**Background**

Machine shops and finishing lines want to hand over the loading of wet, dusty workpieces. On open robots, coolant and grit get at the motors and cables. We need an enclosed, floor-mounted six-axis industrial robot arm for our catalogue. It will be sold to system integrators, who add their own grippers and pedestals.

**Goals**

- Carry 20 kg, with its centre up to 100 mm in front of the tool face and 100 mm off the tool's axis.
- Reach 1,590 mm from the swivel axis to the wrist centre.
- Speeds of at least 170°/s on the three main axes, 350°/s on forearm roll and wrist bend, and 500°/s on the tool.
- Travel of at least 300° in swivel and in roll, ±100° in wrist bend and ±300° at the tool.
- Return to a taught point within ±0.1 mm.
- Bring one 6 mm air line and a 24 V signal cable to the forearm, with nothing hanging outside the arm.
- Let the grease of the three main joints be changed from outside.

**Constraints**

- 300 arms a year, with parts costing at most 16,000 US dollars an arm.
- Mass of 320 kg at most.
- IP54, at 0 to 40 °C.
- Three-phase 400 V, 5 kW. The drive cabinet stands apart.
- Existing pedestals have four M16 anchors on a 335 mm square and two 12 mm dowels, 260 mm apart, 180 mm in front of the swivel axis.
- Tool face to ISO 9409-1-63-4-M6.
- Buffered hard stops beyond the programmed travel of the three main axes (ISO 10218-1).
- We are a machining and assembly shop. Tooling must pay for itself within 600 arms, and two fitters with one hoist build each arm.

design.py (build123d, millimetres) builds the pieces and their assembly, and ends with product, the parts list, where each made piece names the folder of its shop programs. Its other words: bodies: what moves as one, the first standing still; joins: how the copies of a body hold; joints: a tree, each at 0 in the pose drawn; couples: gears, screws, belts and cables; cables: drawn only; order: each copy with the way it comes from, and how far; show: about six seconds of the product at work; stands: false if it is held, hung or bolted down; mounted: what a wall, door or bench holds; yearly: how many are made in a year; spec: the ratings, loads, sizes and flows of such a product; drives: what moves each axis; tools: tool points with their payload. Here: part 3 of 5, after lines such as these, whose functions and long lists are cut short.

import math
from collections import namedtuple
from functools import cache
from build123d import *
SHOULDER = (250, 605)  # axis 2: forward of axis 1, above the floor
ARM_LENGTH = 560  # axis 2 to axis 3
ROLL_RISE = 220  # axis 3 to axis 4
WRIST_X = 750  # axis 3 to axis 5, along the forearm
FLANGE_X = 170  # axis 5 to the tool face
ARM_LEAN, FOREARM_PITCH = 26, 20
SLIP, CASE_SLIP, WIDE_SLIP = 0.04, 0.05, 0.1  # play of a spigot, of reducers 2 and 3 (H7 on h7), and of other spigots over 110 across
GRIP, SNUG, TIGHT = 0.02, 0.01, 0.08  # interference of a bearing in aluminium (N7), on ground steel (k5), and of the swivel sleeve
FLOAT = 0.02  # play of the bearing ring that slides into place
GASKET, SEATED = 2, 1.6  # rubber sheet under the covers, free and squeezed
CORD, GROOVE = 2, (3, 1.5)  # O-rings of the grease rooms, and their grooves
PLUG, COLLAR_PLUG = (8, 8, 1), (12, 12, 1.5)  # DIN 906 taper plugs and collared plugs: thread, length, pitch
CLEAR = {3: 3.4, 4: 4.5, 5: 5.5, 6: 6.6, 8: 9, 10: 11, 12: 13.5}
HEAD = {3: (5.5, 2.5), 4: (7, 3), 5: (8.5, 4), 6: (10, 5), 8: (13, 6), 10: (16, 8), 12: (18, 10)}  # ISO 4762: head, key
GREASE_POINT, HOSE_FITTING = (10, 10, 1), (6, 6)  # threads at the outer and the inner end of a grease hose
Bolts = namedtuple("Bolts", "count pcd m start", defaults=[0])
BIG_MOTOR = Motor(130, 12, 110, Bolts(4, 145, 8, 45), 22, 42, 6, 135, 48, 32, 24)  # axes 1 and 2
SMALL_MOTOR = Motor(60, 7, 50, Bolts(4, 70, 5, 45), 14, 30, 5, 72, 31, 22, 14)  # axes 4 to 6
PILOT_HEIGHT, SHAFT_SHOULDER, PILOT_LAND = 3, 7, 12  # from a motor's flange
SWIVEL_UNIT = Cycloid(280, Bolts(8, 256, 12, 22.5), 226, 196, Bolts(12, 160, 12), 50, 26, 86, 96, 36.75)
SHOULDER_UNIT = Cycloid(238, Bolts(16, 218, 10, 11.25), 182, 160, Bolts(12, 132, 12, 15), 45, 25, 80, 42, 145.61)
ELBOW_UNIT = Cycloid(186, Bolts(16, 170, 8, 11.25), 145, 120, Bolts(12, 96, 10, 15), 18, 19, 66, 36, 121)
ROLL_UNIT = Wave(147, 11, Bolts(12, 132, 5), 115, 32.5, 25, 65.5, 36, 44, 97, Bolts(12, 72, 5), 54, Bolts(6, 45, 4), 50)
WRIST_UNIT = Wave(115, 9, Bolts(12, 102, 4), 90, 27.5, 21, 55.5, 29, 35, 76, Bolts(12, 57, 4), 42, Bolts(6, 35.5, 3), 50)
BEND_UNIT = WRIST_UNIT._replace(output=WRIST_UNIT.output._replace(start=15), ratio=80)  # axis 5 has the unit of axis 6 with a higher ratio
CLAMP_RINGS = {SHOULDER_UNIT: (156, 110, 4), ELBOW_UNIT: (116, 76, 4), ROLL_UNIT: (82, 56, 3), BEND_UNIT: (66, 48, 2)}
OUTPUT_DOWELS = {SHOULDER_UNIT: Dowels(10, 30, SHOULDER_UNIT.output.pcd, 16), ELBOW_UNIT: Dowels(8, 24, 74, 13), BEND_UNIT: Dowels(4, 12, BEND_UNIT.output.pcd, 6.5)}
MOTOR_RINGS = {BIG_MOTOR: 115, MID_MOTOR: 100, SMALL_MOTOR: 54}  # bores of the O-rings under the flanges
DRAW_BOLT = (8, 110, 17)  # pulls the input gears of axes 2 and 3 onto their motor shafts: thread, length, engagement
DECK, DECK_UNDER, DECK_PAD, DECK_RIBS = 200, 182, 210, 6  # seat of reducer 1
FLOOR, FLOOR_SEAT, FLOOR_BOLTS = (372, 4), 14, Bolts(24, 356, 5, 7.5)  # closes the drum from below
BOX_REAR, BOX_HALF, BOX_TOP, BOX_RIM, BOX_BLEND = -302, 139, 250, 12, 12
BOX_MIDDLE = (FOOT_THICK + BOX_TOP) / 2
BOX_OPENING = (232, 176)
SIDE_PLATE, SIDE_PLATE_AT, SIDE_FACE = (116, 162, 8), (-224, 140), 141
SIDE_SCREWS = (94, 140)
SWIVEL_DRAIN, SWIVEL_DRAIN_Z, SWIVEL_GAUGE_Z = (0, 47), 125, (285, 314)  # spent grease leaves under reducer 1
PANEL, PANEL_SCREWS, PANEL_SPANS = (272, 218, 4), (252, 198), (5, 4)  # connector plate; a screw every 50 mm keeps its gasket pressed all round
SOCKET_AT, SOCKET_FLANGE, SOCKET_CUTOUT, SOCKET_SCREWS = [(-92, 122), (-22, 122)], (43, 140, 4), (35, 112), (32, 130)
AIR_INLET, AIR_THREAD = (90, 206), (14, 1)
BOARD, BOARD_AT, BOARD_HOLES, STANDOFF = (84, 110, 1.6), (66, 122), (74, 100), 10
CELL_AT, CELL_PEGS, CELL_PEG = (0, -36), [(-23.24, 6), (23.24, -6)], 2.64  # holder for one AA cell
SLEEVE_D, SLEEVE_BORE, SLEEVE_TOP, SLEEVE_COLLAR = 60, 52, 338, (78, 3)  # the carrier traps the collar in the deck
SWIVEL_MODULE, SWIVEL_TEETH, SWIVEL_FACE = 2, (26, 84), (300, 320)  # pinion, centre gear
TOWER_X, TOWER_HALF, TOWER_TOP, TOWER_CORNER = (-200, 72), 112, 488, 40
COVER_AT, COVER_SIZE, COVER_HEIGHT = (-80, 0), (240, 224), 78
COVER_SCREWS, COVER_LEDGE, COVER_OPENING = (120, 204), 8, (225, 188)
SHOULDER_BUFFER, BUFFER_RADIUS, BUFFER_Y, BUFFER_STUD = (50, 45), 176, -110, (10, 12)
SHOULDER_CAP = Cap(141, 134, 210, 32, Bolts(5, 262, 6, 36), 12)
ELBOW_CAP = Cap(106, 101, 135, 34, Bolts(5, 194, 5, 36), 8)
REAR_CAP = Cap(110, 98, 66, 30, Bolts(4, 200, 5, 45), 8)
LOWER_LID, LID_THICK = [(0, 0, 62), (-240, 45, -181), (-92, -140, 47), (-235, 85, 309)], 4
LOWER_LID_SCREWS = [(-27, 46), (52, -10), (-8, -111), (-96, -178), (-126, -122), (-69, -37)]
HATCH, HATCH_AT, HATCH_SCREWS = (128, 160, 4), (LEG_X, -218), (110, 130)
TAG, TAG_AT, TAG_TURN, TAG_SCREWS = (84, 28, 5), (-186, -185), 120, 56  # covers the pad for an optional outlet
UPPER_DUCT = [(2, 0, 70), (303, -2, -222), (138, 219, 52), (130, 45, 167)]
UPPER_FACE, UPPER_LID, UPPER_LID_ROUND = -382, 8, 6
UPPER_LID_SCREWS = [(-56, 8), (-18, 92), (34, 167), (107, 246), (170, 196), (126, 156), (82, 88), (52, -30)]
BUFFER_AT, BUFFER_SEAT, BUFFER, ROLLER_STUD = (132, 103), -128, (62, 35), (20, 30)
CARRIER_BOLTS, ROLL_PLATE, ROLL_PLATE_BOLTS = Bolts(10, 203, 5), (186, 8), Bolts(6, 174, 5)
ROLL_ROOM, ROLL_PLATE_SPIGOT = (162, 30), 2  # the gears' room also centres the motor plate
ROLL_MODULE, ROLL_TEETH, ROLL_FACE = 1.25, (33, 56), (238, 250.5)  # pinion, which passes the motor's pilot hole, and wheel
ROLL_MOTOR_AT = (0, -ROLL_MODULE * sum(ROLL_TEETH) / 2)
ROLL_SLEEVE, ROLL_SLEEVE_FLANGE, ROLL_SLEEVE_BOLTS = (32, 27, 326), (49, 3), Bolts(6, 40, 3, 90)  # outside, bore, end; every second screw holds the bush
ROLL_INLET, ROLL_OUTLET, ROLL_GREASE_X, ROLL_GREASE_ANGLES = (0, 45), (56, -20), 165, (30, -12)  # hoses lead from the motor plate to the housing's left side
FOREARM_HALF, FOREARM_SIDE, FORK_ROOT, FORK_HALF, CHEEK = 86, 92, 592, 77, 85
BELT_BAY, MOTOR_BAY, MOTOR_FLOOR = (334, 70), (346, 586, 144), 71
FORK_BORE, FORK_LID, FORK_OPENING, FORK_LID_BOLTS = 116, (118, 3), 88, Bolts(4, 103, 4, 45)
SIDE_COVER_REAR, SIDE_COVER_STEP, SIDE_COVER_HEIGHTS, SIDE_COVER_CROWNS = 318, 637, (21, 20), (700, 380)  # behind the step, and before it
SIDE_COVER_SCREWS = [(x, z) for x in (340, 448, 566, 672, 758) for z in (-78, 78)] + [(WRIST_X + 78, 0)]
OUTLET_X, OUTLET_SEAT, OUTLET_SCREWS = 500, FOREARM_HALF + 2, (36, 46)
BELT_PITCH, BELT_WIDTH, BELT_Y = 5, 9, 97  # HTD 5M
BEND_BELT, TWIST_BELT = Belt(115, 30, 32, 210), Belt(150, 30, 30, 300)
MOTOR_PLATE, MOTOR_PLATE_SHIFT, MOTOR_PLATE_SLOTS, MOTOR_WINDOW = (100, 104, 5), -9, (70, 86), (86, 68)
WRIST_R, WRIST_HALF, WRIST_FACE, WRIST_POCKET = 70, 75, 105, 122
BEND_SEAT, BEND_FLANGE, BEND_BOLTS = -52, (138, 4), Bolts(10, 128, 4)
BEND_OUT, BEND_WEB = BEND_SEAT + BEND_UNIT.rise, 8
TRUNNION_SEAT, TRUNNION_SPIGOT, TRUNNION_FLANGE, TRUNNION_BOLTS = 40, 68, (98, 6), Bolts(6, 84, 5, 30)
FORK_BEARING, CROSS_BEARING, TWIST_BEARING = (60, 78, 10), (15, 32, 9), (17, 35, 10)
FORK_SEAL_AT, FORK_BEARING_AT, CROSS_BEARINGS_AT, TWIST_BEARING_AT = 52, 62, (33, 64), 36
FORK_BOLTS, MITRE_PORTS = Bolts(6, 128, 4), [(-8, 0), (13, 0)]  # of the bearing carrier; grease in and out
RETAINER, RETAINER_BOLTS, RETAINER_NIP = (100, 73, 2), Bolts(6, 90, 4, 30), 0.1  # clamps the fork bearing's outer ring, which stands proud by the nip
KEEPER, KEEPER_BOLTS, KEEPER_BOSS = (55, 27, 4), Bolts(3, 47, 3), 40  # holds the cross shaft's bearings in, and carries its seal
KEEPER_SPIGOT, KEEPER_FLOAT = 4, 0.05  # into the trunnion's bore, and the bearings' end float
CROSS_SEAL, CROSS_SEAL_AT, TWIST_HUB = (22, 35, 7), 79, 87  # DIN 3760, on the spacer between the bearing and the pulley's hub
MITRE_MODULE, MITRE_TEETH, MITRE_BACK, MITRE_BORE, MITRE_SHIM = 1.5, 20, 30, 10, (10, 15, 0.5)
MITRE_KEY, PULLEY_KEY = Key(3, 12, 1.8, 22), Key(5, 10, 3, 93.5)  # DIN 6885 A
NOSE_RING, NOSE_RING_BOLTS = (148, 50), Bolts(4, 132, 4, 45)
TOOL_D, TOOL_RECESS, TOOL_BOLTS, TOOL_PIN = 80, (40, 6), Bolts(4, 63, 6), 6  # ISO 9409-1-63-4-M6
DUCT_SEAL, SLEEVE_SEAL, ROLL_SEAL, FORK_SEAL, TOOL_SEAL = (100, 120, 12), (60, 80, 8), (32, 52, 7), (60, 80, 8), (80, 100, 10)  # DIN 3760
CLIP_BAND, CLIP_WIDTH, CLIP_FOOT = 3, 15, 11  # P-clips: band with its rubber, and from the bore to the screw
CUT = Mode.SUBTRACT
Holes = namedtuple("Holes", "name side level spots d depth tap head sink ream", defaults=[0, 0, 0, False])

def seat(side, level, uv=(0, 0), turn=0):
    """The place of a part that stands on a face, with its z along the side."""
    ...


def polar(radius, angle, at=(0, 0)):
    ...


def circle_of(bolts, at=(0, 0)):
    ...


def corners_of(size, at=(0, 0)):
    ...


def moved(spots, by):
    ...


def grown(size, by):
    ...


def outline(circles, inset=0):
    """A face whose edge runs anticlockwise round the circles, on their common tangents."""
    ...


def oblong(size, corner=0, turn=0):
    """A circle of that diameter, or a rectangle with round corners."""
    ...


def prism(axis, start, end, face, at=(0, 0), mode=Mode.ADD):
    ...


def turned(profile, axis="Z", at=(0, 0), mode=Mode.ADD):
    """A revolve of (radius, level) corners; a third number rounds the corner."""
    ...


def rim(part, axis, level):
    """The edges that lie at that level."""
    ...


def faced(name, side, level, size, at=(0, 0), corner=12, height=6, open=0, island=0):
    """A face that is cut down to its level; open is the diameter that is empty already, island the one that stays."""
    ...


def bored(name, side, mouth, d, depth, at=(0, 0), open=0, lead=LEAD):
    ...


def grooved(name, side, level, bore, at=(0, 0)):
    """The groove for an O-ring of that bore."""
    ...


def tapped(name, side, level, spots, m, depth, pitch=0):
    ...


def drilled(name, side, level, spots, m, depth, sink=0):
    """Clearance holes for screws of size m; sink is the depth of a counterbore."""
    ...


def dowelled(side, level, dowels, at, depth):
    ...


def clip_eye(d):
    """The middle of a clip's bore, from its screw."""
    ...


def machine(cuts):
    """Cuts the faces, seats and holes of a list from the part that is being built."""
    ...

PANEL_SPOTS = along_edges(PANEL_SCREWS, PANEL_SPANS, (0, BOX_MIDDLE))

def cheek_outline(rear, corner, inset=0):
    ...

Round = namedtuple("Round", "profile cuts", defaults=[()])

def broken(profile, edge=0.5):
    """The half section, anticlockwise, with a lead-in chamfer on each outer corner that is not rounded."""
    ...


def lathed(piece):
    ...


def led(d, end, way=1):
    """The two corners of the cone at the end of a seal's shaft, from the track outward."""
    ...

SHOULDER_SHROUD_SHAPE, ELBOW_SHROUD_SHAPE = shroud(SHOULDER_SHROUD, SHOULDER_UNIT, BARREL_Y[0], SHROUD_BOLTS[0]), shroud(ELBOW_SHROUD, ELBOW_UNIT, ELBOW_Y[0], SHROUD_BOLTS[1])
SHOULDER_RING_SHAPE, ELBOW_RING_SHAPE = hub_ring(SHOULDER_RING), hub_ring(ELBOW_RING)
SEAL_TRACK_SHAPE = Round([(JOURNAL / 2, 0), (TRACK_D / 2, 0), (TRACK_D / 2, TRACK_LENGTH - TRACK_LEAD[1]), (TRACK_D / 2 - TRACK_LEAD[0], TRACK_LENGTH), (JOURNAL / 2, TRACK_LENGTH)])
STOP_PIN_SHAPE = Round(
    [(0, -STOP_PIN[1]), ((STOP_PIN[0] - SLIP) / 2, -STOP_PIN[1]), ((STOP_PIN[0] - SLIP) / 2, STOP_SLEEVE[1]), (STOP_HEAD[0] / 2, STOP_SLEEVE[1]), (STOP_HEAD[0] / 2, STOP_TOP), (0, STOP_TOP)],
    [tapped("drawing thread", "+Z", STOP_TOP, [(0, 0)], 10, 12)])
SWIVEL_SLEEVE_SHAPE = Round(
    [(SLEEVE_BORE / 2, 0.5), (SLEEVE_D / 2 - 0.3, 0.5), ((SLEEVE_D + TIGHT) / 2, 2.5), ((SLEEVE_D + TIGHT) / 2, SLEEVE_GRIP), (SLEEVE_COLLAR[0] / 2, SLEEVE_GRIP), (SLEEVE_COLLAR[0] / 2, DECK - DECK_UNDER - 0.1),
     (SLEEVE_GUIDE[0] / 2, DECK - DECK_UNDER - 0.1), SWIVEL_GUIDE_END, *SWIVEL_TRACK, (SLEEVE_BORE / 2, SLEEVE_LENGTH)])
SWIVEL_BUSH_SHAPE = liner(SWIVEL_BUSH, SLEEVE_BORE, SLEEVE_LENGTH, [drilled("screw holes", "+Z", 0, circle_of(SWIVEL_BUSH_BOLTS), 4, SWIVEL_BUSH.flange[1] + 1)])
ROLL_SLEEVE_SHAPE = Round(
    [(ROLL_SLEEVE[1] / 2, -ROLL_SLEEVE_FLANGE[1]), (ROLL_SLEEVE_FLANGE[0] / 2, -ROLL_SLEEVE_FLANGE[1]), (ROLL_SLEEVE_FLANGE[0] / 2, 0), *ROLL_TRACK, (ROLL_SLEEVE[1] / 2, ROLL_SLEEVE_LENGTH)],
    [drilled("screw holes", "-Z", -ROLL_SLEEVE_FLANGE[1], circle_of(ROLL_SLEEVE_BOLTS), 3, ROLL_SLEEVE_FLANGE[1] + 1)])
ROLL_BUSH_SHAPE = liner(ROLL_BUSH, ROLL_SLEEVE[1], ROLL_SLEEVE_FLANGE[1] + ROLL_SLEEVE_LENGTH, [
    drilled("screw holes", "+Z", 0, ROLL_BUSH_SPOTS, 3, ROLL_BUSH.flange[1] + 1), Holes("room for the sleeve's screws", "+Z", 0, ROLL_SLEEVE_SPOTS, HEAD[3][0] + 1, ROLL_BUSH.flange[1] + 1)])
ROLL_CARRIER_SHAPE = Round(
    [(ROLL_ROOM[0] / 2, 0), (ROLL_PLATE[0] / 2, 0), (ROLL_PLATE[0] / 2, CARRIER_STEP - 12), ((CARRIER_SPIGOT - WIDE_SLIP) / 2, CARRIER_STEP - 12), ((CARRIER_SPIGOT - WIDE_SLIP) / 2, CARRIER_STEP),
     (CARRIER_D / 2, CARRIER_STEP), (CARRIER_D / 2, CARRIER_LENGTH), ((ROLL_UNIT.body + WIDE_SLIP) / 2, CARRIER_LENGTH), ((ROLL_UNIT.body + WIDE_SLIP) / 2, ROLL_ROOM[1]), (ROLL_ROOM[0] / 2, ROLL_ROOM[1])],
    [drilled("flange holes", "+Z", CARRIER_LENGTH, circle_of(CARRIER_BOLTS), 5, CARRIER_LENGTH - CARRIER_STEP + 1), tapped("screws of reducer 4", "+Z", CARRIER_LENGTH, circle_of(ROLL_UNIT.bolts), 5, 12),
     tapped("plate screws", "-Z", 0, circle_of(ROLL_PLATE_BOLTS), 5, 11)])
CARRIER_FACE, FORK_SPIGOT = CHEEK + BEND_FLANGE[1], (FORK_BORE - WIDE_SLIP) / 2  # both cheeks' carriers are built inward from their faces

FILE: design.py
BEND_CARRIER_SHAPE = Round(
    [((BEND_UNIT.body + SLIP) / 2, 0), (BEND_FLANGE[0] / 2, 0), (BEND_FLANGE[0] / 2, BEND_FLANGE[1]), (FORK_SPIGOT, BEND_FLANGE[1]), (FORK_SPIGOT, CARRIER_FACE + BEND_SEAT), ((BEND_UNIT.body + SLIP) / 2, CARRIER_FACE + BEND_SEAT)],
    [tapped("screws of reducer 5", "+Z", CARRIER_FACE + BEND_SEAT, circle_of(BEND_UNIT.bolts), 4, 9), drilled("flange holes", "-Z", 0, circle_of(BEND_BOLTS), 4, BEND_FLANGE[1] + 1)])

FORK_SEAT, FORK_SHOULDER, FORK_END = (FORK_BEARING[1] - GRIP) / 2, CARRIER_FACE - FORK_BEARING_AT, CARRIER_FACE - FORK_SEAL_AT
RETAINER_SEAT = FORK_SHOULDER - FORK_BEARING[2] + RETAINER_NIP
BEARING_CARRIER_SHAPE = Round(  # its long spigot is in the cheek's bore before the seal meets the trunnion
    [(RETAINER[0] / 2 + 0.5, 0), (BEND_FLANGE[0] / 2, 0), (BEND_FLANGE[0] / 2, BEND_FLANGE[1]), (FORK_SPIGOT, BEND_FLANGE[1]), (FORK_SPIGOT, FORK_END), (FORK_SEAL[1] / 2, FORK_END), (FORK_SEAL[1] / 2, FORK_END - FORK_SEAL[2]),
     (FORK_SEAT - 2, FORK_END - FORK_SEAL[2]), (FORK_SEAT - 2, FORK_SHOULDER), (FORK_SEAT, FORK_SHOULDER), (FORK_SEAT, RETAINER_SEAT), (RETAINER[0] / 2 + 0.5, RETAINER_SEAT)],
    [drilled("flange holes", "-Z", 0, circle_of(FORK_BOLTS), 4, BEND_FLANGE[1] + 1), tapped("retainer screws", "-Z", RETAINER_SEAT, circle_of(RETAINER_BOLTS), 4, 9.5)])

TRUNNION_NOSE, TRUNNION_SHOULDER, CROSS_END = MITRE_BACK + 1, TRUNNION_SEAT + TRUNNION_FLANGE[1], CROSS_BEARINGS_AT[1] + CROSS_BEARING[2]
TRUNNION_JOURNAL, CROSS_SEAT, CROSS_JOURNAL, TWIST_JOURNAL = FORK_BEARING[0] - FLOAT, CROSS_BEARING[1] + FLOAT, CROSS_BEARING[0] + SNUG, TWIST_BEARING[0] + SNUG
TRUNNION_END = CROSS_END + KEEPER_SPIGOT
FORK_TRACK = [(TRUNNION_JOURNAL / 2, TRUNNION_SHOULDER), *led(TRUNNION_JOURNAL, TRUNNION_END)]
TRUNNION_SHAPE = Round(
    [(KEEPER[1] / 2, TRUNNION_NOSE), ((TRUNNION_SPIGOT - SLIP) / 2, TRUNNION_NOSE), ((TRUNNION_SPIGOT - SLIP) / 2, TRUNNION_SEAT), (TRUNNION_FLANGE[0] / 2, TRUNNION_SEAT), (TRUNNION_FLANGE[0] / 2, TRUNNION_SHOULDER),
     *FORK_TRACK, (CROSS_SEAT / 2, TRUNNION_END), (CROSS_SEAT / 2, CROSS_BEARINGS_AT[0]), (KEEPER[1] / 2, CROSS_BEARINGS_AT[0])],
    [drilled("screw holes", "+Z", TRUNNION_SHOULDER, circle_of(TRUNNION_BOLTS), 5, TRUNNION_FLANGE[1] + 1), tapped("keeper screws", "+Z", TRUNNION_END, circle_of(KEEPER_BOLTS), 3, 8)])
KEEPER_NOSE, KEEPER_FACE, KEEPER_END = CROSS_END + KEEPER_FLOAT, TRUNNION_END + KEEPER[2], CROSS_SEAL_AT + CROSS_SEAL[2]
KEEPER_SHAPE = Round(
    [(KEEPER[1] / 2, KEEPER_NOSE), ((CROSS_BEARING[1] - SLIP) / 2, KEEPER_NOSE), ((CROSS_BEARING[1] - SLIP) / 2, TRUNNION_END), (KEEPER[0] / 2, TRUNNION_END), (KEEPER[0] / 2, KEEPER_FACE), (KEEPER_BOSS / 2, KEEPER_FACE),
     (KEEPER_BOSS / 2, KEEPER_END), (CROSS_SEAL[1] / 2, KEEPER_END), (CROSS_SEAL[1] / 2, CROSS_SEAL_AT), (KEEPER[1] / 2, CROSS_SEAL_AT)],
    [drilled("screw holes", "+Z", KEEPER_FACE, circle_of(KEEPER_BOLTS), 3, KEEPER[2] + 1)])
SPACER_BORE, SPACER_TRACK = CROSS_JOURNAL + FLOAT, [*led(CROSS_SEAL[0], CROSS_END, -1)[::-1], (CROSS_SEAL[0] / 2, TWIST_HUB)]
SPACER_SHAPE = Round([(SPACER_BORE / 2, CROSS_END), *SPACER_TRACK, (SPACER_BORE / 2, TWIST_HUB)])  # its cone's end touches the bearing's inner ring only


def keyseat(key, radius):
    return faced("keyseat", "+Y", radius - key.sunk, (key.width, key.length), (0, key.at), corner=key.width / 2, height=key.sunk)


# The three hubs of axis 6 are keyed and drawn tight by an end screw: each mitre gear against a shoulder, on a shim that sets the mesh, and the pulley against the spacer
MITRE_TOE, MITRE_SHAFT, MITRE_SHOULDER = 12.5, (MITRE_BORE - FLOAT) / 2, MITRE_BACK + MITRE_SHIM[2]
PULLEY_HUB, PULLEY_WIDTH, PULLEY_WELL, PULLEY_SHAFT = BELT_Y - 17, 14, BELT_Y + 3, (SMALL_MOTOR.shaft - FLOAT) / 2
CROSS_STEP = TWIST_HUB - 1  # stays inside the spacer, clear of the hub
MITRE_END = [(0, MITRE_TOE + 0.5), (MITRE_SHAFT, MITRE_TOE + 0.5), (MITRE_SHAFT, MITRE_SHOULDER)]
MITRE_CUTS = [keyseat(MITRE_KEY, MITRE_SHAFT), tapped("end screw", "-Z", MITRE_TOE + 0.5, [(0, 0)], 4, 10)]
CROSS_SHAFT_SHAPE = Round(
    [*MITRE_END, (CROSS_JOURNAL / 2, MITRE_SHOULDER), (CROSS_JOURNAL / 2, CROSS_BEARINGS_AT[0] + CROSS_BEARING[2]), (9.5, CROSS_BEARINGS_AT[0] + CROSS_BEARING[2]), (9.5, CROSS_BEARINGS_AT[1]),
     (CROSS_JOURNAL / 2, CROSS_BEARINGS_AT[1]), (CROSS_JOURNAL / 2, CROSS_STEP), (PULLEY_SHAFT, CROSS_STEP), (PULLEY_SHAFT, PULLEY_WELL - 0.5), (0, PULLEY_WELL - 0.5)],
    [*MITRE_CUTS, keyseat(PULLEY_KEY, PULLEY_SHAFT), tapped("end screw", "+Z", PULLEY_WELL - 0.5, [(0, 0)], 5, 12)])

TWIST_INPUT, TWIST_FLANGE = WRIST_FACE + WRIST_UNIT.rise + 1 - WRIST_UNIT.length, 5
TWIST_SHAFT_SHAPE = Round(
    [*MITRE_END, (7.5, MITRE_SHOULDER), (7.5, TWIST_BEARING_AT - 1), (TWIST_JOURNAL / 2, TWIST_BEARING_AT), (TWIST_JOURNAL / 2, TWIST_BEARING_AT + TWIST_BEARING[2]), (10.5, TWIST_BEARING_AT + TWIST_BEARING[2]),
     (10.5, TWIST_INPUT - TWIST_FLANGE), (22, TWIST_INPUT - TWIST_FLANGE), (22, TWIST_INPUT), ((WRIST_UNIT.bore - SLIP) / 2, TWIST_INPUT), ((WRIST_UNIT.bore - SLIP) / 2, TWIST_INPUT + 6), (0, TWIST_INPUT + 6)],
    [drilled("screw holes", "+Z", TWIST_INPUT, circle_of(WRIST_UNIT.input), 3, TWIST_FLANGE + 1), *MITRE_CUTS])

NOSE_SEAL_AT, NOSE_SINK = NOSE_RING[1] - 4 - TOOL_SEAL[2], 8
NOSE_RING_SHAPE = Round(
    [(WRIST_UNIT.flange / 2 + 0.1, 0), (NOSE_RING[0] / 2, 0), (NOSE_RING[0] / 2, NOSE_RING[1] - 2), (NOSE_RING[0] / 2 - 2, NOSE_RING[1]), (TOOL_D / 2 + 0.8, NOSE_RING[1]), (TOOL_D / 2 + 0.8, NOSE_SEAL_AT + TOOL_SEAL[2]),
     (TOOL_SEAL[1] / 2, NOSE_SEAL_AT + TOOL_SEAL[2]), (TOOL_SEAL[1] / 2, NOSE_SEAL_AT), (WRIST_UNIT.flange / 2 + 0.1, NOSE_SEAL_AT)],
    [drilled("screw holes", "+Z", NOSE_RING[1], circle_of(NOSE_RING_BOLTS), 4, NOSE_RING[1] + 1, sink=NOSE_SINK)])

TWIST_OUT = WRIST_FACE + WRIST_UNIT.rise
TOOL_LENGTH, TOOL_SINK, TOOL_HOLLOW = FLANGE_X - TWIST_OUT, 20, (42, 33)
TOOL_SCREWS = [spot for k, spot in enumerate(circle_of(WRIST_UNIT.output)) if k % 3]
TOOL_FLANGE_SHAPE = Round(
    [(0, TOOL_HOLLOW[1]), (TOOL_HOLLOW[0] / 2, TOOL_HOLLOW[1]), (TOOL_HOLLOW[0] / 2, 0), ((WRIST_UNIT.face + SLIP) / 2, 0), ((WRIST_UNIT.face + SLIP) / 2, -2), ((TOOL_D - SLIP) / 2, -2), ((TOOL_D - SLIP) / 2, TOOL_LENGTH),
     (TOOL_RECESS[0] / 2, TOOL_LENGTH), (TOOL_RECESS[0] / 2, TOOL_LENGTH - TOOL_RECESS[1]), (0, TOOL_LENGTH - TOOL_RECESS[1])],
    [tapped("tool threads", "+Z", TOOL_LENGTH, circle_of(TOOL_BOLTS), 6, 10), Holes("tool pin", "+Z", TOOL_LENGTH, [polar(TOOL_BOLTS.pcd / 2, 45)], TOOL_PIN, 9, ream=True),
     drilled("output bolts", "+Z", TOOL_LENGTH, TOOL_SCREWS, 4, TOOL_LENGTH + 3, sink=TOOL_SINK)])


def make_shoulder_shroud():
    return lathed(SHOULDER_SHROUD_SHAPE)


def make_elbow_shroud():
    return lathed(ELBOW_SHROUD_SHAPE)


def make_shoulder_ring():
    return lathed(SHOULDER_RING_SHAPE)


def make_elbow_ring():
    return lathed(ELBOW_RING_SHAPE)


def make_seal_track():
    return lathed(SEAL_TRACK_SHAPE)


def make_stop_pin():
    return lathed(STOP_PIN_SHAPE)


def make_swivel_sleeve():
    return lathed(SWIVEL_SLEEVE_SHAPE)


def make_roll_sleeve():
    return lathed(ROLL_SLEEVE_SHAPE)


def make_swivel_bush():
    return lathed(SWIVEL_BUSH_SHAPE)


def make_roll_bush():
    return lathed(ROLL_BUSH_SHAPE)


def make_roll_carrier():
    return lathed(ROLL_CARRIER_SHAPE)


def make_bend_carrier():
    return lathed(BEND_CARRIER_SHAPE)


def make_bearing_carrier():
    return lathed(BEARING_CARRIER_SHAPE)


def make_trunnion():
    return lathed(TRUNNION_SHAPE)


def make_bearing_keeper():
    return lathed(KEEPER_SHAPE)


def make_pulley_spacer():
    return lathed(SPACER_SHAPE)


def make_cross_shaft():
    return lathed(CROSS_SHAFT_SHAPE)


def make_twist_shaft():
    return lathed(TWIST_SHAFT_SHAPE)


def make_nose_ring():
    return lathed(NOSE_RING_SHAPE)


def make_tool_flange():
    return lathed(TOOL_FLANGE_SHAPE)


# ---- Spur gears
Gear = namedtuple("Gear", "module teeth face blank key", defaults=[None])
PRESSURE, BACKLASH = math.radians(20), 0.08


def half_tooth(module, teeth, radius):
    """Half the angle that an involute tooth takes up at that radius."""
    lean = math.acos(min(module * teeth / 2 * math.cos(PRESSURE) / radius, 1))
    return (math.pi / 2 - BACKLASH / module) / teeth + math.tan(PRESSURE) - PRESSURE - math.tan(lean) + lean


def tooth_gap(module, teeth):
    pitch, edges = module * teeth / 2, []
    radii = [pitch + module * k for k in (-0.9, -0.5, 0, 0.5, 1.1)]
    flanks = [[Vector(polar(r, s * math.degrees(math.pi / teeth - half_tooth(module, teeth, r)))) for r in radii] for s in (-1, 1)]
    roots = [Vector(pitch - 1.25 * module, s * 0.12 * module) for s in (-1, 1)]
    for flank, root in zip(flanks, roots):
        edges += [Edge.make_spline(flank), Edge.make_tangent_arc(flank[0], (flank[0] - flank[1]).normalized(), root)]
    return Face(Wire([*edges, Edge.make_line(*roots), Edge.make_three_point_arc(flanks[0][-1], (radii[-1] + 0.5, 0), flanks[1][-1])]))


def key_top(motor):
    return motor.shaft / 2 + 0.4 * motor.key


def pinion(module, teeth, motor, width):
    """On the motor's shaft, from its shoulder at z = 0."""
    bore, hub, tip, length = motor.shaft / 2, motor.shaft / 2 + 8, module * (teeth / 2 + 1), motor.out - SHAFT_SHOULDER + 0.5
    return Gear(module, teeth, (length - width, length), Round([(bore, 0), (hub, 0), (hub, length - width), (tip, length - width), (tip, length), (bore, length)]), (motor.key, key_top(motor) + 0.3))


def wheel(module, teeth, width, bore, register, bolts, well):
    """On a reducer's input, whose end is at z = 0; the screw heads lie in a well."""
    tip, inner, pocket = module * (teeth / 2 + 1), (register + SLIP) / 2, module * (teeth / 2 - 4.4)
    profile = [(inner, -3), (inner + 3.5, -3), (inner + 3.5, 0), (tip, 0), (tip, width), (pocket, width), (pocket, width - well), (bore / 2, width - well), (bore / 2, 0), (inner, 0)]
    return Gear(module, teeth, (0, width), Round(profile, [drilled("screw holes", "+Z", width - well, circle_of(bolts), bolts.m, width - well + 1)]))


SWIVEL_INPUT, SWIVEL_INPUT_BORE, SWIVEL_WELL, ROLL_WELL = Bolts(6, 81, 6), 66, 10, 5.5
SWIVEL_PINION = pinion(SWIVEL_MODULE, SWIVEL_TEETH[0], BIG_MOTOR, 24)
CENTRE_GEAR = wheel(SWIVEL_MODULE, SWIVEL_TEETH[1], SWIVEL_FACE[1] - SWIVEL_FACE[0], SWIVEL_INPUT_BORE, SWIVEL_UNIT.bore, SWIVEL_INPUT, SWIVEL_WELL)
ROLL_PINION = pinion(ROLL_MODULE, ROLL_TEETH[0], SMALL_MOTOR, 13.5)
ROLL_WHEEL = wheel(ROLL_MODULE, ROLL_TEETH[1], ROLL_FACE[1] - ROLL_FACE[0], ROLL_UNIT.bore, ROLL_UNIT.end, ROLL_UNIT.input, ROLL_WELL)


def geared(gear):
    with BuildPart() as part:
        add(lathed(gear.blank))
        gaps = [Pos(0, 0, gear.face[0] - 0.1) * Rot(0, 0, 360 * (k + 0.5) / gear.teeth) * tooth_gap(gear.module, gear.teeth) for k in range(gear.teeth)]
        extrude(gaps, gear.face[1] - gear.face[0] + 0.2, (0, 0, 1), mode=CUT)
        if gear.key:
            prism("Z", -1, gear.face[1] + 1, oblong((gear.key[1], gear.key[0])), (gear.key[1] / 2, 0), CUT)
    return part.part


def make_swivel_pinion():
    return geared(SWIVEL_PINION)


def make_centre_gear():
    return geared(CENTRE_GEAR)


def make_roll_pinion():
    return geared(ROLL_PINION)


def make_roll_wheel():
    return geared(ROLL_WHEEL)


# ---- Plates, on z = 0: the outline and the openings that the laser cuts, and the holes that are machined
Plate = namedtuple("Plate", "thick edge openings cuts", defaults=[()])


def holes_for(m, spots):
    return [Pos(spot) * oblong(CLEAR[m]) for spot in spots]


def bolted_ring(size, bolts):
    return Plate(size[2], oblong(size[0]), [oblong(size[1]), *holes_for(bolts.m, circle_of(bolts))])


SOCKET_SPOTS = [spot for at in SOCKET_AT for spot in corners_of(SOCKET_SCREWS, at)]
SIDE_PLATE_SHAPE = Plate(SIDE_PLATE[2], oblong(SIDE_PLATE, 8), [], [drilled("screw holes", "+Z", SIDE_PLATE[2], corners_of(SIDE_SCREWS), 5, SIDE_PLATE[2] + 1)])
PANEL_SHAPE = Plate(PANEL[2], Pos(0, BOX_MIDDLE) * oblong(PANEL, 6), [*holes_for(5, PANEL_SPOTS), *[Pos(at) * oblong(SOCKET_CUTOUT, 3) for at in SOCKET_AT], Pos(AIR_INLET) * oblong(AIR_THREAD[0] + 0.5)],
                    [tapped("socket screws", "+Z", PANEL[2], SOCKET_SPOTS, 4, PANEL[2] + 2), tapped("standoffs", "+Z", PANEL[2], corners_of(BOARD_HOLES, BOARD_AT), 3, PANEL[2] + 2)])
LOWER_LID_SHAPE = Plate(LID_THICK, outline(LOWER_LID), holes_for(5, LOWER_LID_SCREWS))
UPPER_LID_SHAPE = Plate(UPPER_LID, outline(UPPER_DUCT), [], [drilled("screw holes", "+Z", UPPER_LID, UPPER_LID_SCREWS, 5, UPPER_LID + 1)])
HATCH_SHAPE = Plate(HATCH[2], oblong(HATCH, 10), holes_for(5, corners_of(HATCH_SCREWS)))
TAG_SHAPE = Plate(TAG[2], oblong(TAG, TAG[1]), holes_for(5, [(s * TAG_SCREWS / 2, 0) for s in (-1, 1)]))
FLOOR_SHAPE = Plate(FLOOR[1], oblong(FLOOR[0]), holes_for(5, circle_of(FLOOR_BOLTS)))
FORK_LID_SHAPE = Plate(FORK_LID[1], oblong(FORK_LID[0]), holes_for(4, circle_of(FORK_LID_BOLTS)))
RETAINER_SHAPE = bolted_ring(RETAINER, RETAINER_BOLTS)
MOTOR_PLATE_SHAPE = Plate(MOTOR_PLATE[2], Pos(MOTOR_PLATE_SHIFT, 0) * oblong(MOTOR_PLATE, 8),  # slides in its slots to tension the belt
                          [oblong(SMALL_MOTOR.pilot + 0.3), *[Pos(spot) * oblong((CLEAR[5] + 6, CLEAR[5]), CLEAR[5]) for spot in corners_of(MOTOR_PLATE_SLOTS, (MOTOR_PLATE_SHIFT, 0))]],
                          [tapped("motor screws", "+Z", MOTOR_PLATE[2], circle_of(SMALL_MOTOR.bolts), 5, MOTOR_PLATE[2] + 2)])
ROLL_PLATE_THICK = ROLL_PLATE[1] + ROLL_PLATE_SPIGOT
ROLL_PLATE_SHAPE = Plate(ROLL_PLATE_THICK, oblong(ROLL_PLATE[0]), [oblong(ROLL_SLEEVE[0] - 3), Pos(ROLL_MOTOR_AT) * oblong(SMALL_MOTOR.pilot - 3)], [
    faced("spigot", "+Z", ROLL_PLATE[1], ROLL_PLATE[0] + 20, height=ROLL_PLATE_SPIGOT, island=ROLL_ROOM[0] - WIDE_SLIP),
    bored("seat of the sleeve", "+Z", ROLL_PLATE_THICK, ROLL_SLEEVE[0], ROLL_PLATE_THICK + 0.5, open=ROLL_SLEEVE[0] - 3, lead=0.5),
    bored("motor pilot", "+Z", ROLL_PLATE_THICK, SMALL_MOTOR.pilot + SLIP, ROLL_PLATE_THICK + 0.5, ROLL_MOTOR_AT, open=SMALL_MOTOR.pilot - 3, lead=0.5),
    grooved("groove for motor 4", "-Z", 0, MOTOR_RINGS[SMALL_MOTOR], ROLL_MOTOR_AT),
    drilled("screw holes", "-Z", 0, circle_of(ROLL_PLATE_BOLTS), 5, ROLL_PLATE_THICK + 1),
    tapped("motor screws", "-Z", 0, circle_of(SMALL_MOTOR.bolts, ROLL_MOTOR_AT), 5, ROLL_PLATE_THICK + 2),
    tapped("sleeve screws", "-Z", 0, circle_of(ROLL_SLEEVE_BOLTS), 3, 7),
    tapped("grease ports", "-Z", 0, [ROLL_INLET, ROLL_OUTLET], HOSE_FITTING[0], ROLL_PLATE_THICK + 2)])
CLAMP_RING_SHAPES = {unit: bolted_ring(size, unit.output) for unit, size in CLAMP_RINGS.items()}


def gasket(edge, opening, m, spots):
    return Plate(GASKET, edge, [opening, *holes_for(m, spots)])


def cap_gasket(cap):
    return gasket(oblong(2 * cap.mouth), oblong(cap.bolts.pcd - 18), cap.bolts.m, circle_of(cap.bolts))


SIDE_GASKET = gasket(SIDE_PLATE_SHAPE.edge, oblong(grown(SIDE_SCREWS, -10), 12), 5, corners_of(SIDE_SCREWS))
PANEL_GASKET = gasket(PANEL_SHAPE.edge, Pos(0, BOX_MIDDLE) * oblong(BOX_OPENING, 12), 5, PANEL_SPOTS)
FLOOR_GASKET = gasket(FLOOR_SHAPE.edge, oblong(FLOOR_BOLTS.pcd - 14), 5, circle_of(FLOOR_BOLTS))
SWIVEL_GASKET = gasket(oblong(COVER_SIZE, TOWER_CORNER), oblong(COVER_OPENING, 30), 5, corners_of(COVER_SCREWS))
SHOULDER_GASKET, ELBOW_GASKET, REAR_GASKET = cap_gasket(SHOULDER_CAP), cap_gasket(ELBOW_CAP), cap_gasket(REAR_CAP)
HATCH_GASKET = gasket(HATCH_SHAPE.edge, oblong(grown(HATCH_SCREWS, -9), 14), 5, corners_of(HATCH_SCREWS))
LOWER_GASKET = gasket(LOWER_LID_SHAPE.edge, outline(LOWER_LID, 17), 5, LOWER_LID_SCREWS)
UPPER_GASKET = gasket(UPPER_LID_SHAPE.edge, outline(UPPER_DUCT, 21), 5, UPPER_LID_SCREWS)
FORK_GASKET = gasket(FORK_LID_SHAPE.edge, oblong(FORK_OPENING), 4, circle_of(FORK_LID_BOLTS))
FOREARM_GASKET = gasket(cheek_outline(SIDE_COVER_REAR, 14), cheek_outline(SIDE_COVER_REAR, 26, FOREARM_HALF - MOTOR_BAY[2] / 2), 4, SIDE_COVER_SCREWS)


def plated(plate):
    with BuildPart() as part:
        extrude(plate.edge, plate.thick, (0, 0, 1))
        if plate.openings:
            extrude(plate.openings, plate.thick, (0, 0, 1), mode=CUT)
        machine(plate.cuts)
    return part.part


def make_side_plate():
    return plated(SIDE_PLATE_SHAPE)


def make_floor_plate():
    return plated(FLOOR_SHAPE)


def make_connector_plate():
    return plated(PANEL_SHAPE)


def make_lower_lid():
    return plated(LOWER_LID_SHAPE)


def make_upper_lid():
    with BuildPart() as lid:
        extrude(UPPER_LID_SHAPE.edge, UPPER_LID, (0, 0, 1))
        fillet(rim(lid, "Z", UPPER_LID), UPPER_LID_ROUND)
        machine(UPPER_LID_SHAPE.cuts)
    return lid.part


def make_hatch():
    return plated(HATCH_SHAPE)


def make_blanking_plate():
    return plated(TAG_SHAPE)


def make_fork_lid():
    return plated(FORK_LID_SHAPE)


def make_bearing_retainer():
    return plated(RETAINER_SHAPE)


def make_motor_plate():
    return plated(MOTOR_PLATE_SHAPE)


def make_roll_plate():
    return plated(ROLL_PLATE_SHAPE)


def make_clamp_ring():
    return plated(CLAMP_RING_SHAPES[ROLL_UNIT])


def make_shoulder_clamp_ring():
    return plated(CLAMP_RING_SHAPES[SHOULDER_UNIT])


def make_elbow_clamp_ring():
    return plated(CLAMP_RING_SHAPES[ELBOW_UNIT])


def make_bend_clamp_ring():
    return plated(CLAMP_RING_SHAPES[BEND_UNIT])


def make_side_gasket():
    return plated(SIDE_GASKET)


def make_panel_gasket():
    return plated(PANEL_GASKET)


def make_floor_gasket():
    return plated(FLOOR_GASKET)


def make_swivel_gasket():
    return plated(SWIVEL_GASKET)


def make_shoulder_gasket():
    return plated(SHOULDER_GASKET)


def make_elbow_gasket():
    return plated(ELBOW_GASKET)


def make_rear_gasket():
    return plated(REAR_GASKET)


def make_hatch_gasket():
    return plated(HATCH_GASKET)


def make_lower_gasket():
    return plated(LOWER_GASKET)


def make_upper_gasket():
    return plated(UPPER_GASKET)


def make_fork_gasket():
    return plated(FORK_GASKET)


def make_forearm_gasket():
    return plated(FOREARM_GASKET)


def make_battery_board():
    with BuildPart() as board:
        prism("Z", 0, BOARD[2], oblong(BOARD))
        with Locations(*corners_of(BOARD_HOLES)):
            Hole(1.6)
        with Locations(*moved(CELL_PEGS, CELL_AT)):
            Hole(CELL_PEG / 2)
    return board.part


# ---- Bought parts, to their catalogue sizes
PLAY = 0.45  # between the parts of a bought unit


def thread_holes(side, level, spots, m, depth):
    return Holes("threads", side, level, spots, m, depth)


@cache
def make_screw(m, length):
    with BuildPart() as screw:
        turned([(0, -length), (m / 2, -length), (m / 2, 0), (HEAD[m][0] / 2, 0), (HEAD[m][0] / 2, 0.9 * m), (HEAD[m][0] / 2 - 0.1 * m, m), (0, m)])
        with BuildSketch(Plane.XY.offset(m)):
            RegularPolygon(HEAD[m][1] / 2, 6, major_radius=False)
        extrude(amount=-0.55 * m, mode=CUT)
    return screw.part


@cache
def make_set_screw(m, length):
    with BuildPart() as screw:
        prism("Z", 0, -length, oblong(m))
        with BuildSketch():
            RegularPolygon(m / 4, 6, major_radius=False)
        extrude(amount=-length / 2, mode=CUT)
    return screw.part


@cache
def make_washer(bore, d, thick):
    with BuildPart() as washer:
        turned([(bore / 2, 0), (d / 2, 0), (d / 2, thick), (bore / 2, thick)])
    return washer.part


@cache
def make_dowel(dowels):
    with BuildPart() as pin:
        turned(broken([(0, 0), (dowels.d / 2, 0), (dowels.d / 2, dowels.length), (0, dowels.length)]))
    return pin.part


@cache
def make_key(key):
    with BuildPart() as bar:
        prism("Z", 0, key.width, oblong((key.width, key.length), key.width / 2))
    return bar.part


@cache
def make_o_ring(bore):
    with BuildPart() as ring:
        Torus((bore + CORD) / 2, CORD / 2)
    return ring.part

TERMINAL_THICK, TERMINAL_END = 0.8, (14, 0, 2.5)


@cache
def make_ring_terminal():
    with BuildPart() as terminal:
        prism("Z", 0, TERMINAL_THICK, oblong(9.5) + Pos(5, 0) * oblong((10, 3.4)))
        prism("X", 7, TERMINAL_END[0], oblong(4.8), TERMINAL_END[1:])
        prism("X", 7, TERMINAL_END[0], oblong(2.4), TERMINAL_END[1:], CUT)
        Hole(2.65)
    return terminal.part


def plugs(motor):
    """Middles of the power and the encoder plug."""
    x = -(motor.frame + motor.plug) / 2
    return Vector(x, -0.6 * motor.plug, motor.plug - motor.stator), Vector(x, 0.6 * motor.plug, -motor.stator - motor.brake - motor.encoder / 2)


def motor_section(motor):
    """The square frame, its corners hollowed for the screws."""
    way = HEAD[motor.bolts.m][0] + 3
    return oblong((motor.frame, motor.frame), 3) - [Pos(polar(motor.bolts.pcd / 2 + 15, a)) * oblong((30 + way, way), way, a) for a in (45, 135, 225, 315)]


@cache
def make_stator(motor):
    with BuildPart() as case:
        prism("Z", 0, -motor.plate, oblong((motor.frame, motor.frame), motor.frame / 10))
        prism("Z", 0, PILOT_HEIGHT, oblong(motor.pilot))
        prism("Z", -motor.plate, -motor.stator, motor_section(motor))
        with Locations(plugs(motor)[0]):
            Box(motor.plug + 0.2, motor.plug, motor.plug)
        prism("Z", -motor.plate - 5, -motor.stator + 6, oblong(motor.frame / 2 + 2 * PLAY), mode=CUT)
        Hole(motor.shaft / 2 + 2 + PLAY)
        machine([drilled("screw holes", "+Z", 0, circle_of(motor.bolts), motor.bolts.m, motor.plate)])
    return case.part


@cache
def make_brake(motor):
    with BuildPart() as case:
        prism("Z", -motor.stator, -motor.stator - motor.brake, motor_section(motor))
        prism("Z", -motor.stator - 6, -motor.stator - 10 - 2 * PLAY, oblong(0.65 * motor.frame + 2 * PLAY), mode=CUT)
        Hole(motor.shaft / 2 + 2 + PLAY, 2 * motor.stator)
    return case.part


@cache
def make_encoder(motor):
    front = -motor.stator - motor.brake
    with BuildPart() as case:
        turned([(0, front), (0.43 * motor.frame, front), (0.43 * motor.frame, front - motor.encoder, 4), (0, front - motor.encoder)])
        with Locations(plugs(motor)[1] + (0.15 * motor.frame / 2, 0, 0)):
            Box(motor.plug + 0.15 * motor.frame, motor.plug, motor.plug)
        prism("Z", front, front - 10, oblong(0.4 * motor.frame + 2 * PLAY), mode=CUT)
    return case.part


def end_thread(motor):
    return 8 if motor.shaft > 15 else 5


@cache
def make_rotor(motor):
    """Shaft with its key, magnets, brake disc and code disc."""
    r, core, disc, code = motor.shaft / 2 + 2, motor.frame / 4, -motor.stator - 6 - PLAY, -motor.stator - motor.brake - 5
    with BuildPart() as rotor:
        turned([(0, motor.out), (motor.shaft / 2 - 0.5, motor.out), (motor.shaft / 2, motor.out - 0.5), (motor.shaft / 2, SHAFT_SHOULDER), (r, SHAFT_SHOULDER), (r, -motor.plate - 5 - PLAY), (core, -motor.plate - 5 - PLAY), (core, -motor.stator + 6 + PLAY),
                (r, -motor.stator + 6 + PLAY), (r, disc), (0.325 * motor.frame, disc), (0.325 * motor.frame, disc - 4), (r, disc - 4), (r, code), (0.2 * motor.frame, code), (0.2 * motor.frame, code - 2), (0, code - 2)])
        prism("X", motor.shaft / 2 - 2, key_top(motor), oblong((motor.out - SHAFT_SHOULDER - 4, motor.key), motor.key, 90), (0, (motor.out + SHAFT_SHOULDER) / 2))
        machine([thread_holes("+Z", motor.out, [(0, 0)], end_thread(motor), 2.5 * end_thread(motor))])
    return rotor.part


@cache
def make_cycloid_case(unit):
    """Pin ring with the outer races; the output face is at z = 0 and looks up."""
    inner, body, flange = unit.carrier / 2 + PLAY, unit.body / 2, -unit.front - unit.thick
    with BuildPart() as case:
        turned(broken([(inner, -unit.length), (body, -unit.length), (body, flange), (unit.flange / 2, flange), (unit.flange / 2, -unit.front), (body, -unit.front), (body, -7), (inner, -7), (inner, -20), (inner + 4, -20), (inner + 4, 16 - unit.length), (inner, 16 - unit.length)]))
        machine([drilled("case bolts", "+Z", -unit.front, circle_of(unit.bolts), unit.bolts.m, unit.thick)])
    return case.part


def output_thread(unit):
    return 1.5 * unit.output.m + 2


def output_holes(unit, level):
    """The threads in a reducer's output face, and the holes for its dowels if it has any."""
    dowels = OUTPUT_DOWELS.get(unit)
    return [thread_holes("+Z", level, circle_of(unit.output), unit.output.m, output_thread(unit)), *([dowelled("+Z", level, dowels, (0, 0), dowels.sunk + 1)] if dowels else [])]


@cache
def make_cycloid_carrier(unit):
    r, hole, through = unit.carrier / 2, unit.bore / 2 + PLAY, SLEEVE_D / 2 + 6 if unit == SWIVEL_UNIT else 3
    with BuildPart() as carrier:
        turned(broken([(hole, 1 - unit.length), (r, 1 - unit.length), (r, 16 + PLAY - unit.length), (r + 4, 16 + PLAY - unit.length), (r + 4, -20 - PLAY), (r, -20 - PLAY), (r, 0), (through, 0), (through, -22), (hole, -22)], 0.3))
        if unit == SWIVEL_UNIT:
            prism("Z", -50 - PLAY, -40 + PLAY, oblong(unit.bore + 8 + 2 * PLAY), mode=CUT)  # seat of the input's bearing
            prism("Z", 0, -23, oblong(6), (SWIVEL_DRAIN[0], -SWIVEL_DRAIN[1]), CUT)  # the way out for spent grease
        machine(output_holes(unit, 0))
    return carrier.part


def draw_seat(motor):
    """From the motor's flange to the head of the draw bolt."""
    return motor.out + DRAW_BOLT[1] - DRAW_BOLT[2]


@cache
def make_cycloid_input(unit, motor, reach):
    """The input gear's long shank, bored and keyed for the motor, whose flange is reach behind the output face."""
    end, head, hole, well = SHAFT_SHOULDER - reach, draw_seat(motor) - reach, CLEAR[DRAW_BOLT[0]] / 2, HEAD[DRAW_BOLT[0]][0] / 2 + 1
    with BuildPart() as gear:
        turned(broken([(motor.shaft / 2, end), (unit.bore / 2, end), (unit.bore / 2, -22 - PLAY), (well, -22 - PLAY), (well, head), (hole, head), (hole, end + motor.out), (motor.shaft / 2, end + motor.out)]))
        prism("Z", end, end + motor.out - 4, oblong((key_top(motor) + 0.3, motor.key)), ((key_top(motor) + 0.3) / 2, 0), CUT)
    return gear.part


def make_swivel_input():
    end = DECK - SWIVEL_FACE[0]
    with BuildPart() as shaft:
        turned(broken([(SWIVEL_INPUT_BORE / 2, end), (SWIVEL_UNIT.bore / 2, end), (SWIVEL_UNIT.bore / 2, -22 - PLAY), (SWIVEL_INPUT_BORE / 2, -22 - PLAY)]))
        prism("Z", -50, -40, oblong(SWIVEL_UNIT.bore + 8) - oblong(SWIVEL_UNIT.bore - 2))
        machine([thread_holes("-Z", end, circle_of(SWIVEL_INPUT), 6, 14)])
    return shaft.part


@cache
def make_wave_case(unit):
    """Circular spline and outer race; the flange seats on z = 0 and the output looks up."""
    body, inner, hole = unit.body / 2, unit.face / 2 + PLAY, unit.shaft / 2 + PLAY
    with BuildPart() as case:
        turned(broken([(hole, -unit.depth), (body, -unit.depth), (body, 0), (unit.flange / 2, 0), (unit.flange / 2, unit.thick), (body, unit.thick), (body, unit.rise - 4), (inner, unit.rise - 4), (inner, 2), (hole, 2)]))
        machine([drilled("screw holes", "+Z", unit.thick, circle_of(unit.bolts), unit.bolts.m, unit.thick)])
    return case.part


@cache
def make_wave_output(unit):
    with BuildPart() as disc:
        turned(broken([(unit.shaft / 2 + PLAY, 2.3), (unit.face / 2, 2.3), (unit.face / 2, unit.rise), (unit.shaft / 2 + PLAY, unit.rise)]))
        machine(output_holes(unit, unit.rise))
    return disc.part


@cache
def make_wave_input(unit):
    low, bore = unit.rise + 1 - unit.length, unit.bore / 2
    with BuildPart() as shaft:
        turned(broken([(bore, low), (unit.end / 2, low), (unit.end / 2, -unit.depth - 0.4), (unit.shaft / 2, -unit.depth - 0.4), (unit.shaft / 2, unit.rise + 1), (bore, unit.rise + 1)], 0.3))
        machine([thread_holes("-Z", low, circle_of(unit.input), unit.input.m, 6)])
    return shaft.part


@cache
def make_race(bearing, outer):
    """One ring of a sealed ball bearing; the outer one holds the seals and the balls, which run in the inner one's groove."""
    bore, d, width = bearing
    lip, land = bore / 2 + 0.16 * (d - bore), bore / 2 + 0.35 * (d - bore)
    groove = [(lip, 0.3 * width), (lip - 0.1 * width, 0.4 * width), (lip - 0.1 * width, 0.6 * width), (lip, 0.7 * width)]
    with BuildPart() as ring:
        if outer:
            turned([(d / 2, 0), (d / 2, width), (land, width), (land, width - 0.3), (lip + 0.04, width - 0.3), *moved(groove[::-1], (0.04, 0)), (lip + 0.04, 0.3), (land, 0.3), (land, 0)])
        else:
            turned([(bore / 2, 0), (lip, 0), *groove, (lip, width), (bore / 2, width)])
    return ring.part


@cache
def make_seal(seal):
    bore, d, width = seal
    with BuildPart() as ring:
        turned([(d / 2, 0), (d / 2, width), (bore / 2 + 1.5, width), (bore / 2, 0.35 * width), (bore / 2 + 1, 0.15 * width), (bore / 2 + 3, 0.15 * width), (bore / 2 + 3.5, width - 2), (d / 2 - 2, width - 2), (d / 2 - 2, 0)])
    return ring.part


def pitch_radius(teeth):
    return teeth * BELT_PITCH / (2 * math.pi)


BELT_LAND, BELT_BACK, BELT_TOOTH = 0.57, 1.2, [(0.5, 1.85), (1, 1.5), (1.3, 0.9), (1.5, 0)]


def pulley_rim(teeth, flange=0):
    """Teeth and flanges, centred on z = 0. Only the motors' pulleys have flanges, so a belt slides onto the others."""
    r, half = pitch_radius(teeth) - BELT_LAND, PULLEY_WIDTH / 2
    groove = Pos(r, 0) * oblong((4.4, 3.3), 1.5)
    prism("Z", flange - half, half - flange, oblong(2 * r) - [Rot(0, 0, 360 * k / teeth) * groove for k in range(teeth)])
    for s in (-1, 1) if flange else ():
        prism("Z", s * (half - flange), s * half, oblong(round(2 * r + 4)))


@cache
def make_small_pulley():
    with BuildPart() as pulley:
        pulley_rim(TWIST_BELT.small, 1.5)
        prism("Z", PULLEY_HUB - BELT_Y, -PULLEY_WIDTH / 2, oblong(30))
        Hole(SMALL_MOTOR.shaft / 2)
        prism("Z", -20, 20, oblong((key_top(SMALL_MOTOR) + 0.3, SMALL_MOTOR.key)), ((key_top(SMALL_MOTOR) + 0.3) / 2, 0), CUT)
        prism("Y", 0, 30, oblong(5), mode=CUT)
    return pulley.part


def keyway(key, radius):
    top = radius - key.sunk + key.width + 0.3
    prism("Z", -40, 40, oblong((key.width, top)), (0, top / 2), CUT)


def make_twist_pulley():
    with BuildPart() as pulley:
        pulley_rim(TWIST_BELT.large)
        prism("Z", TWIST_HUB - BELT_Y, -PULLEY_WIDTH / 2, oblong(30))
        Hole(SMALL_MOTOR.shaft / 2)
        prism("Z", PULLEY_WELL - BELT_Y, PULLEY_WIDTH, oblong(24), mode=CUT)
        keyway(PULLEY_KEY, PULLEY_SHAFT)
    return pulley.part


BEND_PULLEY_END, BEND_PULLEY_SINK = BEND_UNIT.length - BEND_OUT - 1 - BELT_Y, 3.5


def make_bend_pulley():
    """Drilled to sit on the reducer's input end."""
    end = BEND_PULLEY_END
    with BuildPart() as pulley:
        pulley_rim(BEND_BELT.large)
        turned([(0, end), (BEND_UNIT.end / 2, end), (BEND_UNIT.end / 2, end - 2), (24, end - 2), (24, -PULLEY_WIDTH / 2), (0, -PULLEY_WIDTH / 2)])
        machine([drilled("screw holes", "+Z", PULLEY_WIDTH / 2, circle_of(BEND_UNIT.input), 3, 20, sink=BEND_PULLEY_SINK)])
    return pulley.part


def along_belt(belt, s, h):
    """The point s along the upper half of the pitch line, from the far side of the wrist pulley, and h outside it."""
    big, small = pitch_radius(belt.large), pitch_radius(belt.small)
    leave = math.pi / 2 + math.asin((big - small) / belt.centres)
    run = belt.centres * math.sin(leave)
    if s < big * leave:
        return polar(big + h, math.degrees(s / big))
    if s < big * leave + run:
        return polar(s - big * leave, math.degrees(leave) + 90, polar(big + h, math.degrees(leave)))
    return polar(small + h, math.degrees(leave + (s - big * leave - run) / small), (-belt.centres, 0))


def make_belt(belt):
    half = belt.teeth * BELT_PITCH / 2
    tooth = [(-u, d) for u, d in BELT_TOOTH[::-1]] + BELT_TOOTH
    inside = [along_belt(belt, k * BELT_PITCH + u, -BELT_LAND - d + 0.03) for k in range(belt.teeth // 2 + 1) for u, d in tooth if 0 < k * BELT_PITCH + u < half]
    inside += [(x, -y) for x, y in inside[::-1]]
    back = outline([(0, 0, pitch_radius(belt.large) + BELT_BACK), (-belt.centres, 0, pitch_radius(belt.small) + BELT_BACK)])
    with BuildPart() as band:
        prism("Z", -BELT_WIDTH / 2, BELT_WIDTH / 2, Face(back.outer_wire(), [Wire.make_polygon(inside)]))
    return band.part


@cache
def make_mitre_gear():
    """Its cone's apex is the origin."""
    m, cone, face = MITRE_MODULE, MITRE_MODULE * MITRE_TEETH / math.sqrt(2), 6
    spur = MITRE_TEETH * math.sqrt(2)

    def on_cone(height, scale, side=0):
        return Vector((cone + height) / math.sqrt(2), side, (cone - height) / math.sqrt(2)) * scale

    heights, toe = [m * k for k in (-1.4, -0.7, 0, 0.5, 1)], 1 - face / cone
    flank = [(h, (cone + max(h, -0.8 * m)) * half_tooth(m, spur, cone + h) - 0.04) for h in heights]
    ends = [Wire.make_polygon([on_cone(h, k, w) for h, w in flank] + [on_cone(h, k, -w) for h, w in flank[::-1]]) for k in (toe, 1)]
    tooth, heel, tip = Solid.make_loft(ends, True), on_cone(-1.25 * m, 1.01), on_cone(-1.25 * m, toe - 0.01)
    with BuildPart() as gear:
        turned([(MITRE_BORE / 2, MITRE_TOE), (tip.X - 1, MITRE_TOE), (tip.X, tip.Z), (heel.X, heel.Z), (12, heel.Z + heel.X - 12), (12, MITRE_BACK), (MITRE_BORE / 2, MITRE_BACK)])
        with PolarLocations(0, MITRE_TEETH):
            add(tooth)
        keyway(MITRE_KEY, MITRE_SHAFT)
    return gear.part


@cache
def make_clip(d):
    reach, _, high = clip_eye(d)
    with BuildPart() as clip:
        prism("Y", -CLIP_WIDTH / 2, CLIP_WIDTH / 2, oblong(d + 2 * CLIP_BAND), (reach, high))
        prism("Z", 0, 2, oblong((reach + 7, CLIP_WIDTH - 1)), ((reach - 7) / 2, 0))
        prism("Y", -CLIP_WIDTH, CLIP_WIDTH, oblong(d), (reach, high), CUT)
        Hole(CLEAR[5] / 2)
    return clip.part


SOCKET_DEPTH = 22


@cache
def make_socket(code):
    """Rectangular panel connector, size 24B, with its two locking levers; the side of its coding pin keeps the wrong plug out."""
    lever = [(42, 12), (62, 14), (74, 30), (72, 50), (52, 58), (27, 61), (24, 50), (32, 48), (36, 53), (46, 50), (48, 40), (40, 26)]
    with BuildPart() as socket:
        prism("Z", 0, SOCKET_FLANGE[2], oblong(SOCKET_FLANGE, 4))
        prism("Z", 0, 29, oblong((41, 118), 5))
        prism("Z", 0, -SOCKET_DEPTH, oblong(grown(SOCKET_CUTOUT, -0.5), 3))
        prism("Z", 29, 35, oblong(4), (14 * code, 52))
        with Locations((0, 0, 29)):
            with GridLocations(9, 8, 3, 12):
                Hole(1.6, 10)
        for s in (-1, 1):
            with BuildSketch() as cheek:
                Polygon(*[(s * y, z) for y, z in lever[::s]], align=None)
            for x in (-23, 20):
                prism("X", x, x + 3, cheek.face())
            prism("X", -22, 22, oblong(8), (s * 52, 52))
        machine([drilled("screw holes", "+Z", SOCKET_FLANGE[2], corners_of(SOCKET_SCREWS), 4, SOCKET_FLANGE[2])])
    return socket.part


def make_user_outlet():
    """Angled outlet for the user's signals and air."""
    with BuildPart() as outlet:
        prism("Z", 0, 4, oblong(grown(OUTLET_SCREWS, 5), 5))
        prism("Z", 0, 52, oblong((40, 26), 5))
        turned([(0, -20), (17, -20), (17, 26), (18.5, 26), (18.5, 44, 2), (0, 44)], "X", (0, 35))
        machine([drilled("screw holes", "+Z", 4, corners_of(OUTLET_SCREWS), 4, 4)])
    return outlet.part


def make_buffer():
    """Polyurethane round a steel pin, struck from the side."""
    m, length = ROLLER_STUD
    with BuildPart() as buffer:
        turned([(0, -length), (m / 2, -length), (m / 2, 0), (BUFFER[0] / 2, 0), (BUFFER[0] / 2, BUFFER[1], 4), (12, BUFFER[1]), (11, BUFFER[1] - 2), (0, BUFFER[1] - 2)])
        hexagon(12, BUFFER[1], BUFFER[1] - 10, CUT)
    return buffer.part


@cache
def make_shoulder_buffer():
    (m, length), (d, high) = BUFFER_STUD, SHOULDER_BUFFER
    with BuildPart() as buffer:
        turned([(0, -length), (m / 2, -length), (m / 2, 0), (d / 2, 0), (d / 2 - 2, high, 4), (0, high)])
    return buffer.part


def hexagon(flats, start, end, mode=Mode.ADD):
    with BuildSketch() as shape:
        RegularPolygon(flats / 2, 6, major_radius=False, rotation=30)
    prism("Z", start, end, shape.face(), mode=mode)


def make_nipple():
    with BuildPart() as nipple:
        hexagon(7, 0, 3)
        turned([(0, -5.5), (2.4, -5.5), (3, -4.9), (3, 3), (2.45, 4.4), (2.45, 5.8), (3.25, 6.8), (3.25, 7.9), (1.6, 10.5), (0, 10.5)])
        prism("Z", -5.5, 3, oblong(2.5), mode=CUT)
    return nipple.part


HOSE, HOSE_MOUTH = 6, 20  # grease hose; from a fitting's seat to its mouth


@cache
def make_hose_fitting():
    m, length = HOSE_FITTING
    with BuildPart() as fitting:
        hexagon(10, 0, 6)
        turned([(0, -length), (m / 2, -length), (m / 2, 0), (4.8, 0), (4.8, HOSE_MOUTH), (0, HOSE_MOUTH)])
        Hole(2)
        prism("Z", HOSE_MOUTH, 7, oblong(HOSE), mode=CUT)
    return fitting.part


@cache
def make_grease_point(capped):
    """Screwed into a wall from outside, with the hose in its swivelling inner end; it has a nipple, or a cap for a drain."""
    m, length, _ = GREASE_POINT
    top = [(5.5, 4), (5.5, 11, 1), (0, 11)] if capped else [(2.45, 4), (2.45, 6.8), (3.25, 7.8), (3.25, 8.9), (1.6, 11.5), (0, 11.5)]
    with BuildPart() as union:
        hexagon(13, 0, 4)
        turned([(0, -HOSE_MOUTH), (4.2, -HOSE_MOUTH), (4.2, -length), (m / 2, -length), (m / 2, 1), (top[0][0], 1), *top])
        prism("Z", -HOSE_MOUTH, 3, oblong(4), mode=CUT)
        prism("Z", -HOSE_MOUTH, -7, oblong(HOSE), mode=CUT)
    return union.part


@cache
def make_collar_plug():
    with BuildPart() as plug:
        turned([(0, -COLLAR_PLUG[1]), (COLLAR_PLUG[0] / 2, -COLLAR_PLUG[1]), (COLLAR_PLUG[0] / 2, 0), (8.5, 0), (8.5, 3), (0, 3)])
        hexagon(6, 3, -4, CUT)
    return plug.part


AIR_LENGTH = 18


def make_air_inlet():
    """Bulkhead union: each end grips a 6 mm tube."""
    with BuildPart() as union:
        hexagon(17, 0, 5)
        prism("Z", -AIR_LENGTH, 14, oblong(AIR_THREAD[0]))
        Hole(2)
        for mouth, stop in ((14, 0), (-AIR_LENGTH, 14 - AIR_LENGTH)):
            prism("Z", mouth, stop, oblong(6), mode=CUT)
    return union.part


def make_air_nut():
    with BuildPart() as nut:
        hexagon(17, 0, 4)
        Hole(AIR_THREAD[0] / 2)
    return nut.part


@cache
def make_standoff():
    with BuildPart() as post:
        hexagon(5.5, 0, STANDOFF)
        prism("Z", 0, -PANEL[2], oblong(3))
        machine([thread_holes("+Z", STANDOFF, [(0, 0)], 3, 6)])
    return post.part


HERE = Location()
AT_ARM = Pos(SHOULDER[0], 0, SHOULDER[1]) * Rot(0, -ARM_LEAN, 0)
AT_ELBOW = AT_ARM * Pos(0, 0, ARM_LENGTH) * Rot(0, ARM_LEAN - FOREARM_PITCH, 0)
AT_FOREARM = AT_ELBOW * Pos(0, 0, ROLL_RISE)
AT_WRIST = AT_FOREARM * Pos(WRIST_X, 0, 0)

ON_GASKET, UNDER = Pos(0, 0, SEATED), Pos(0, 0, -SEATED)  # from a seat to its cover, and back
AT_PANEL = seat("+X", BOX_REAR - SEATED - PANEL[2])
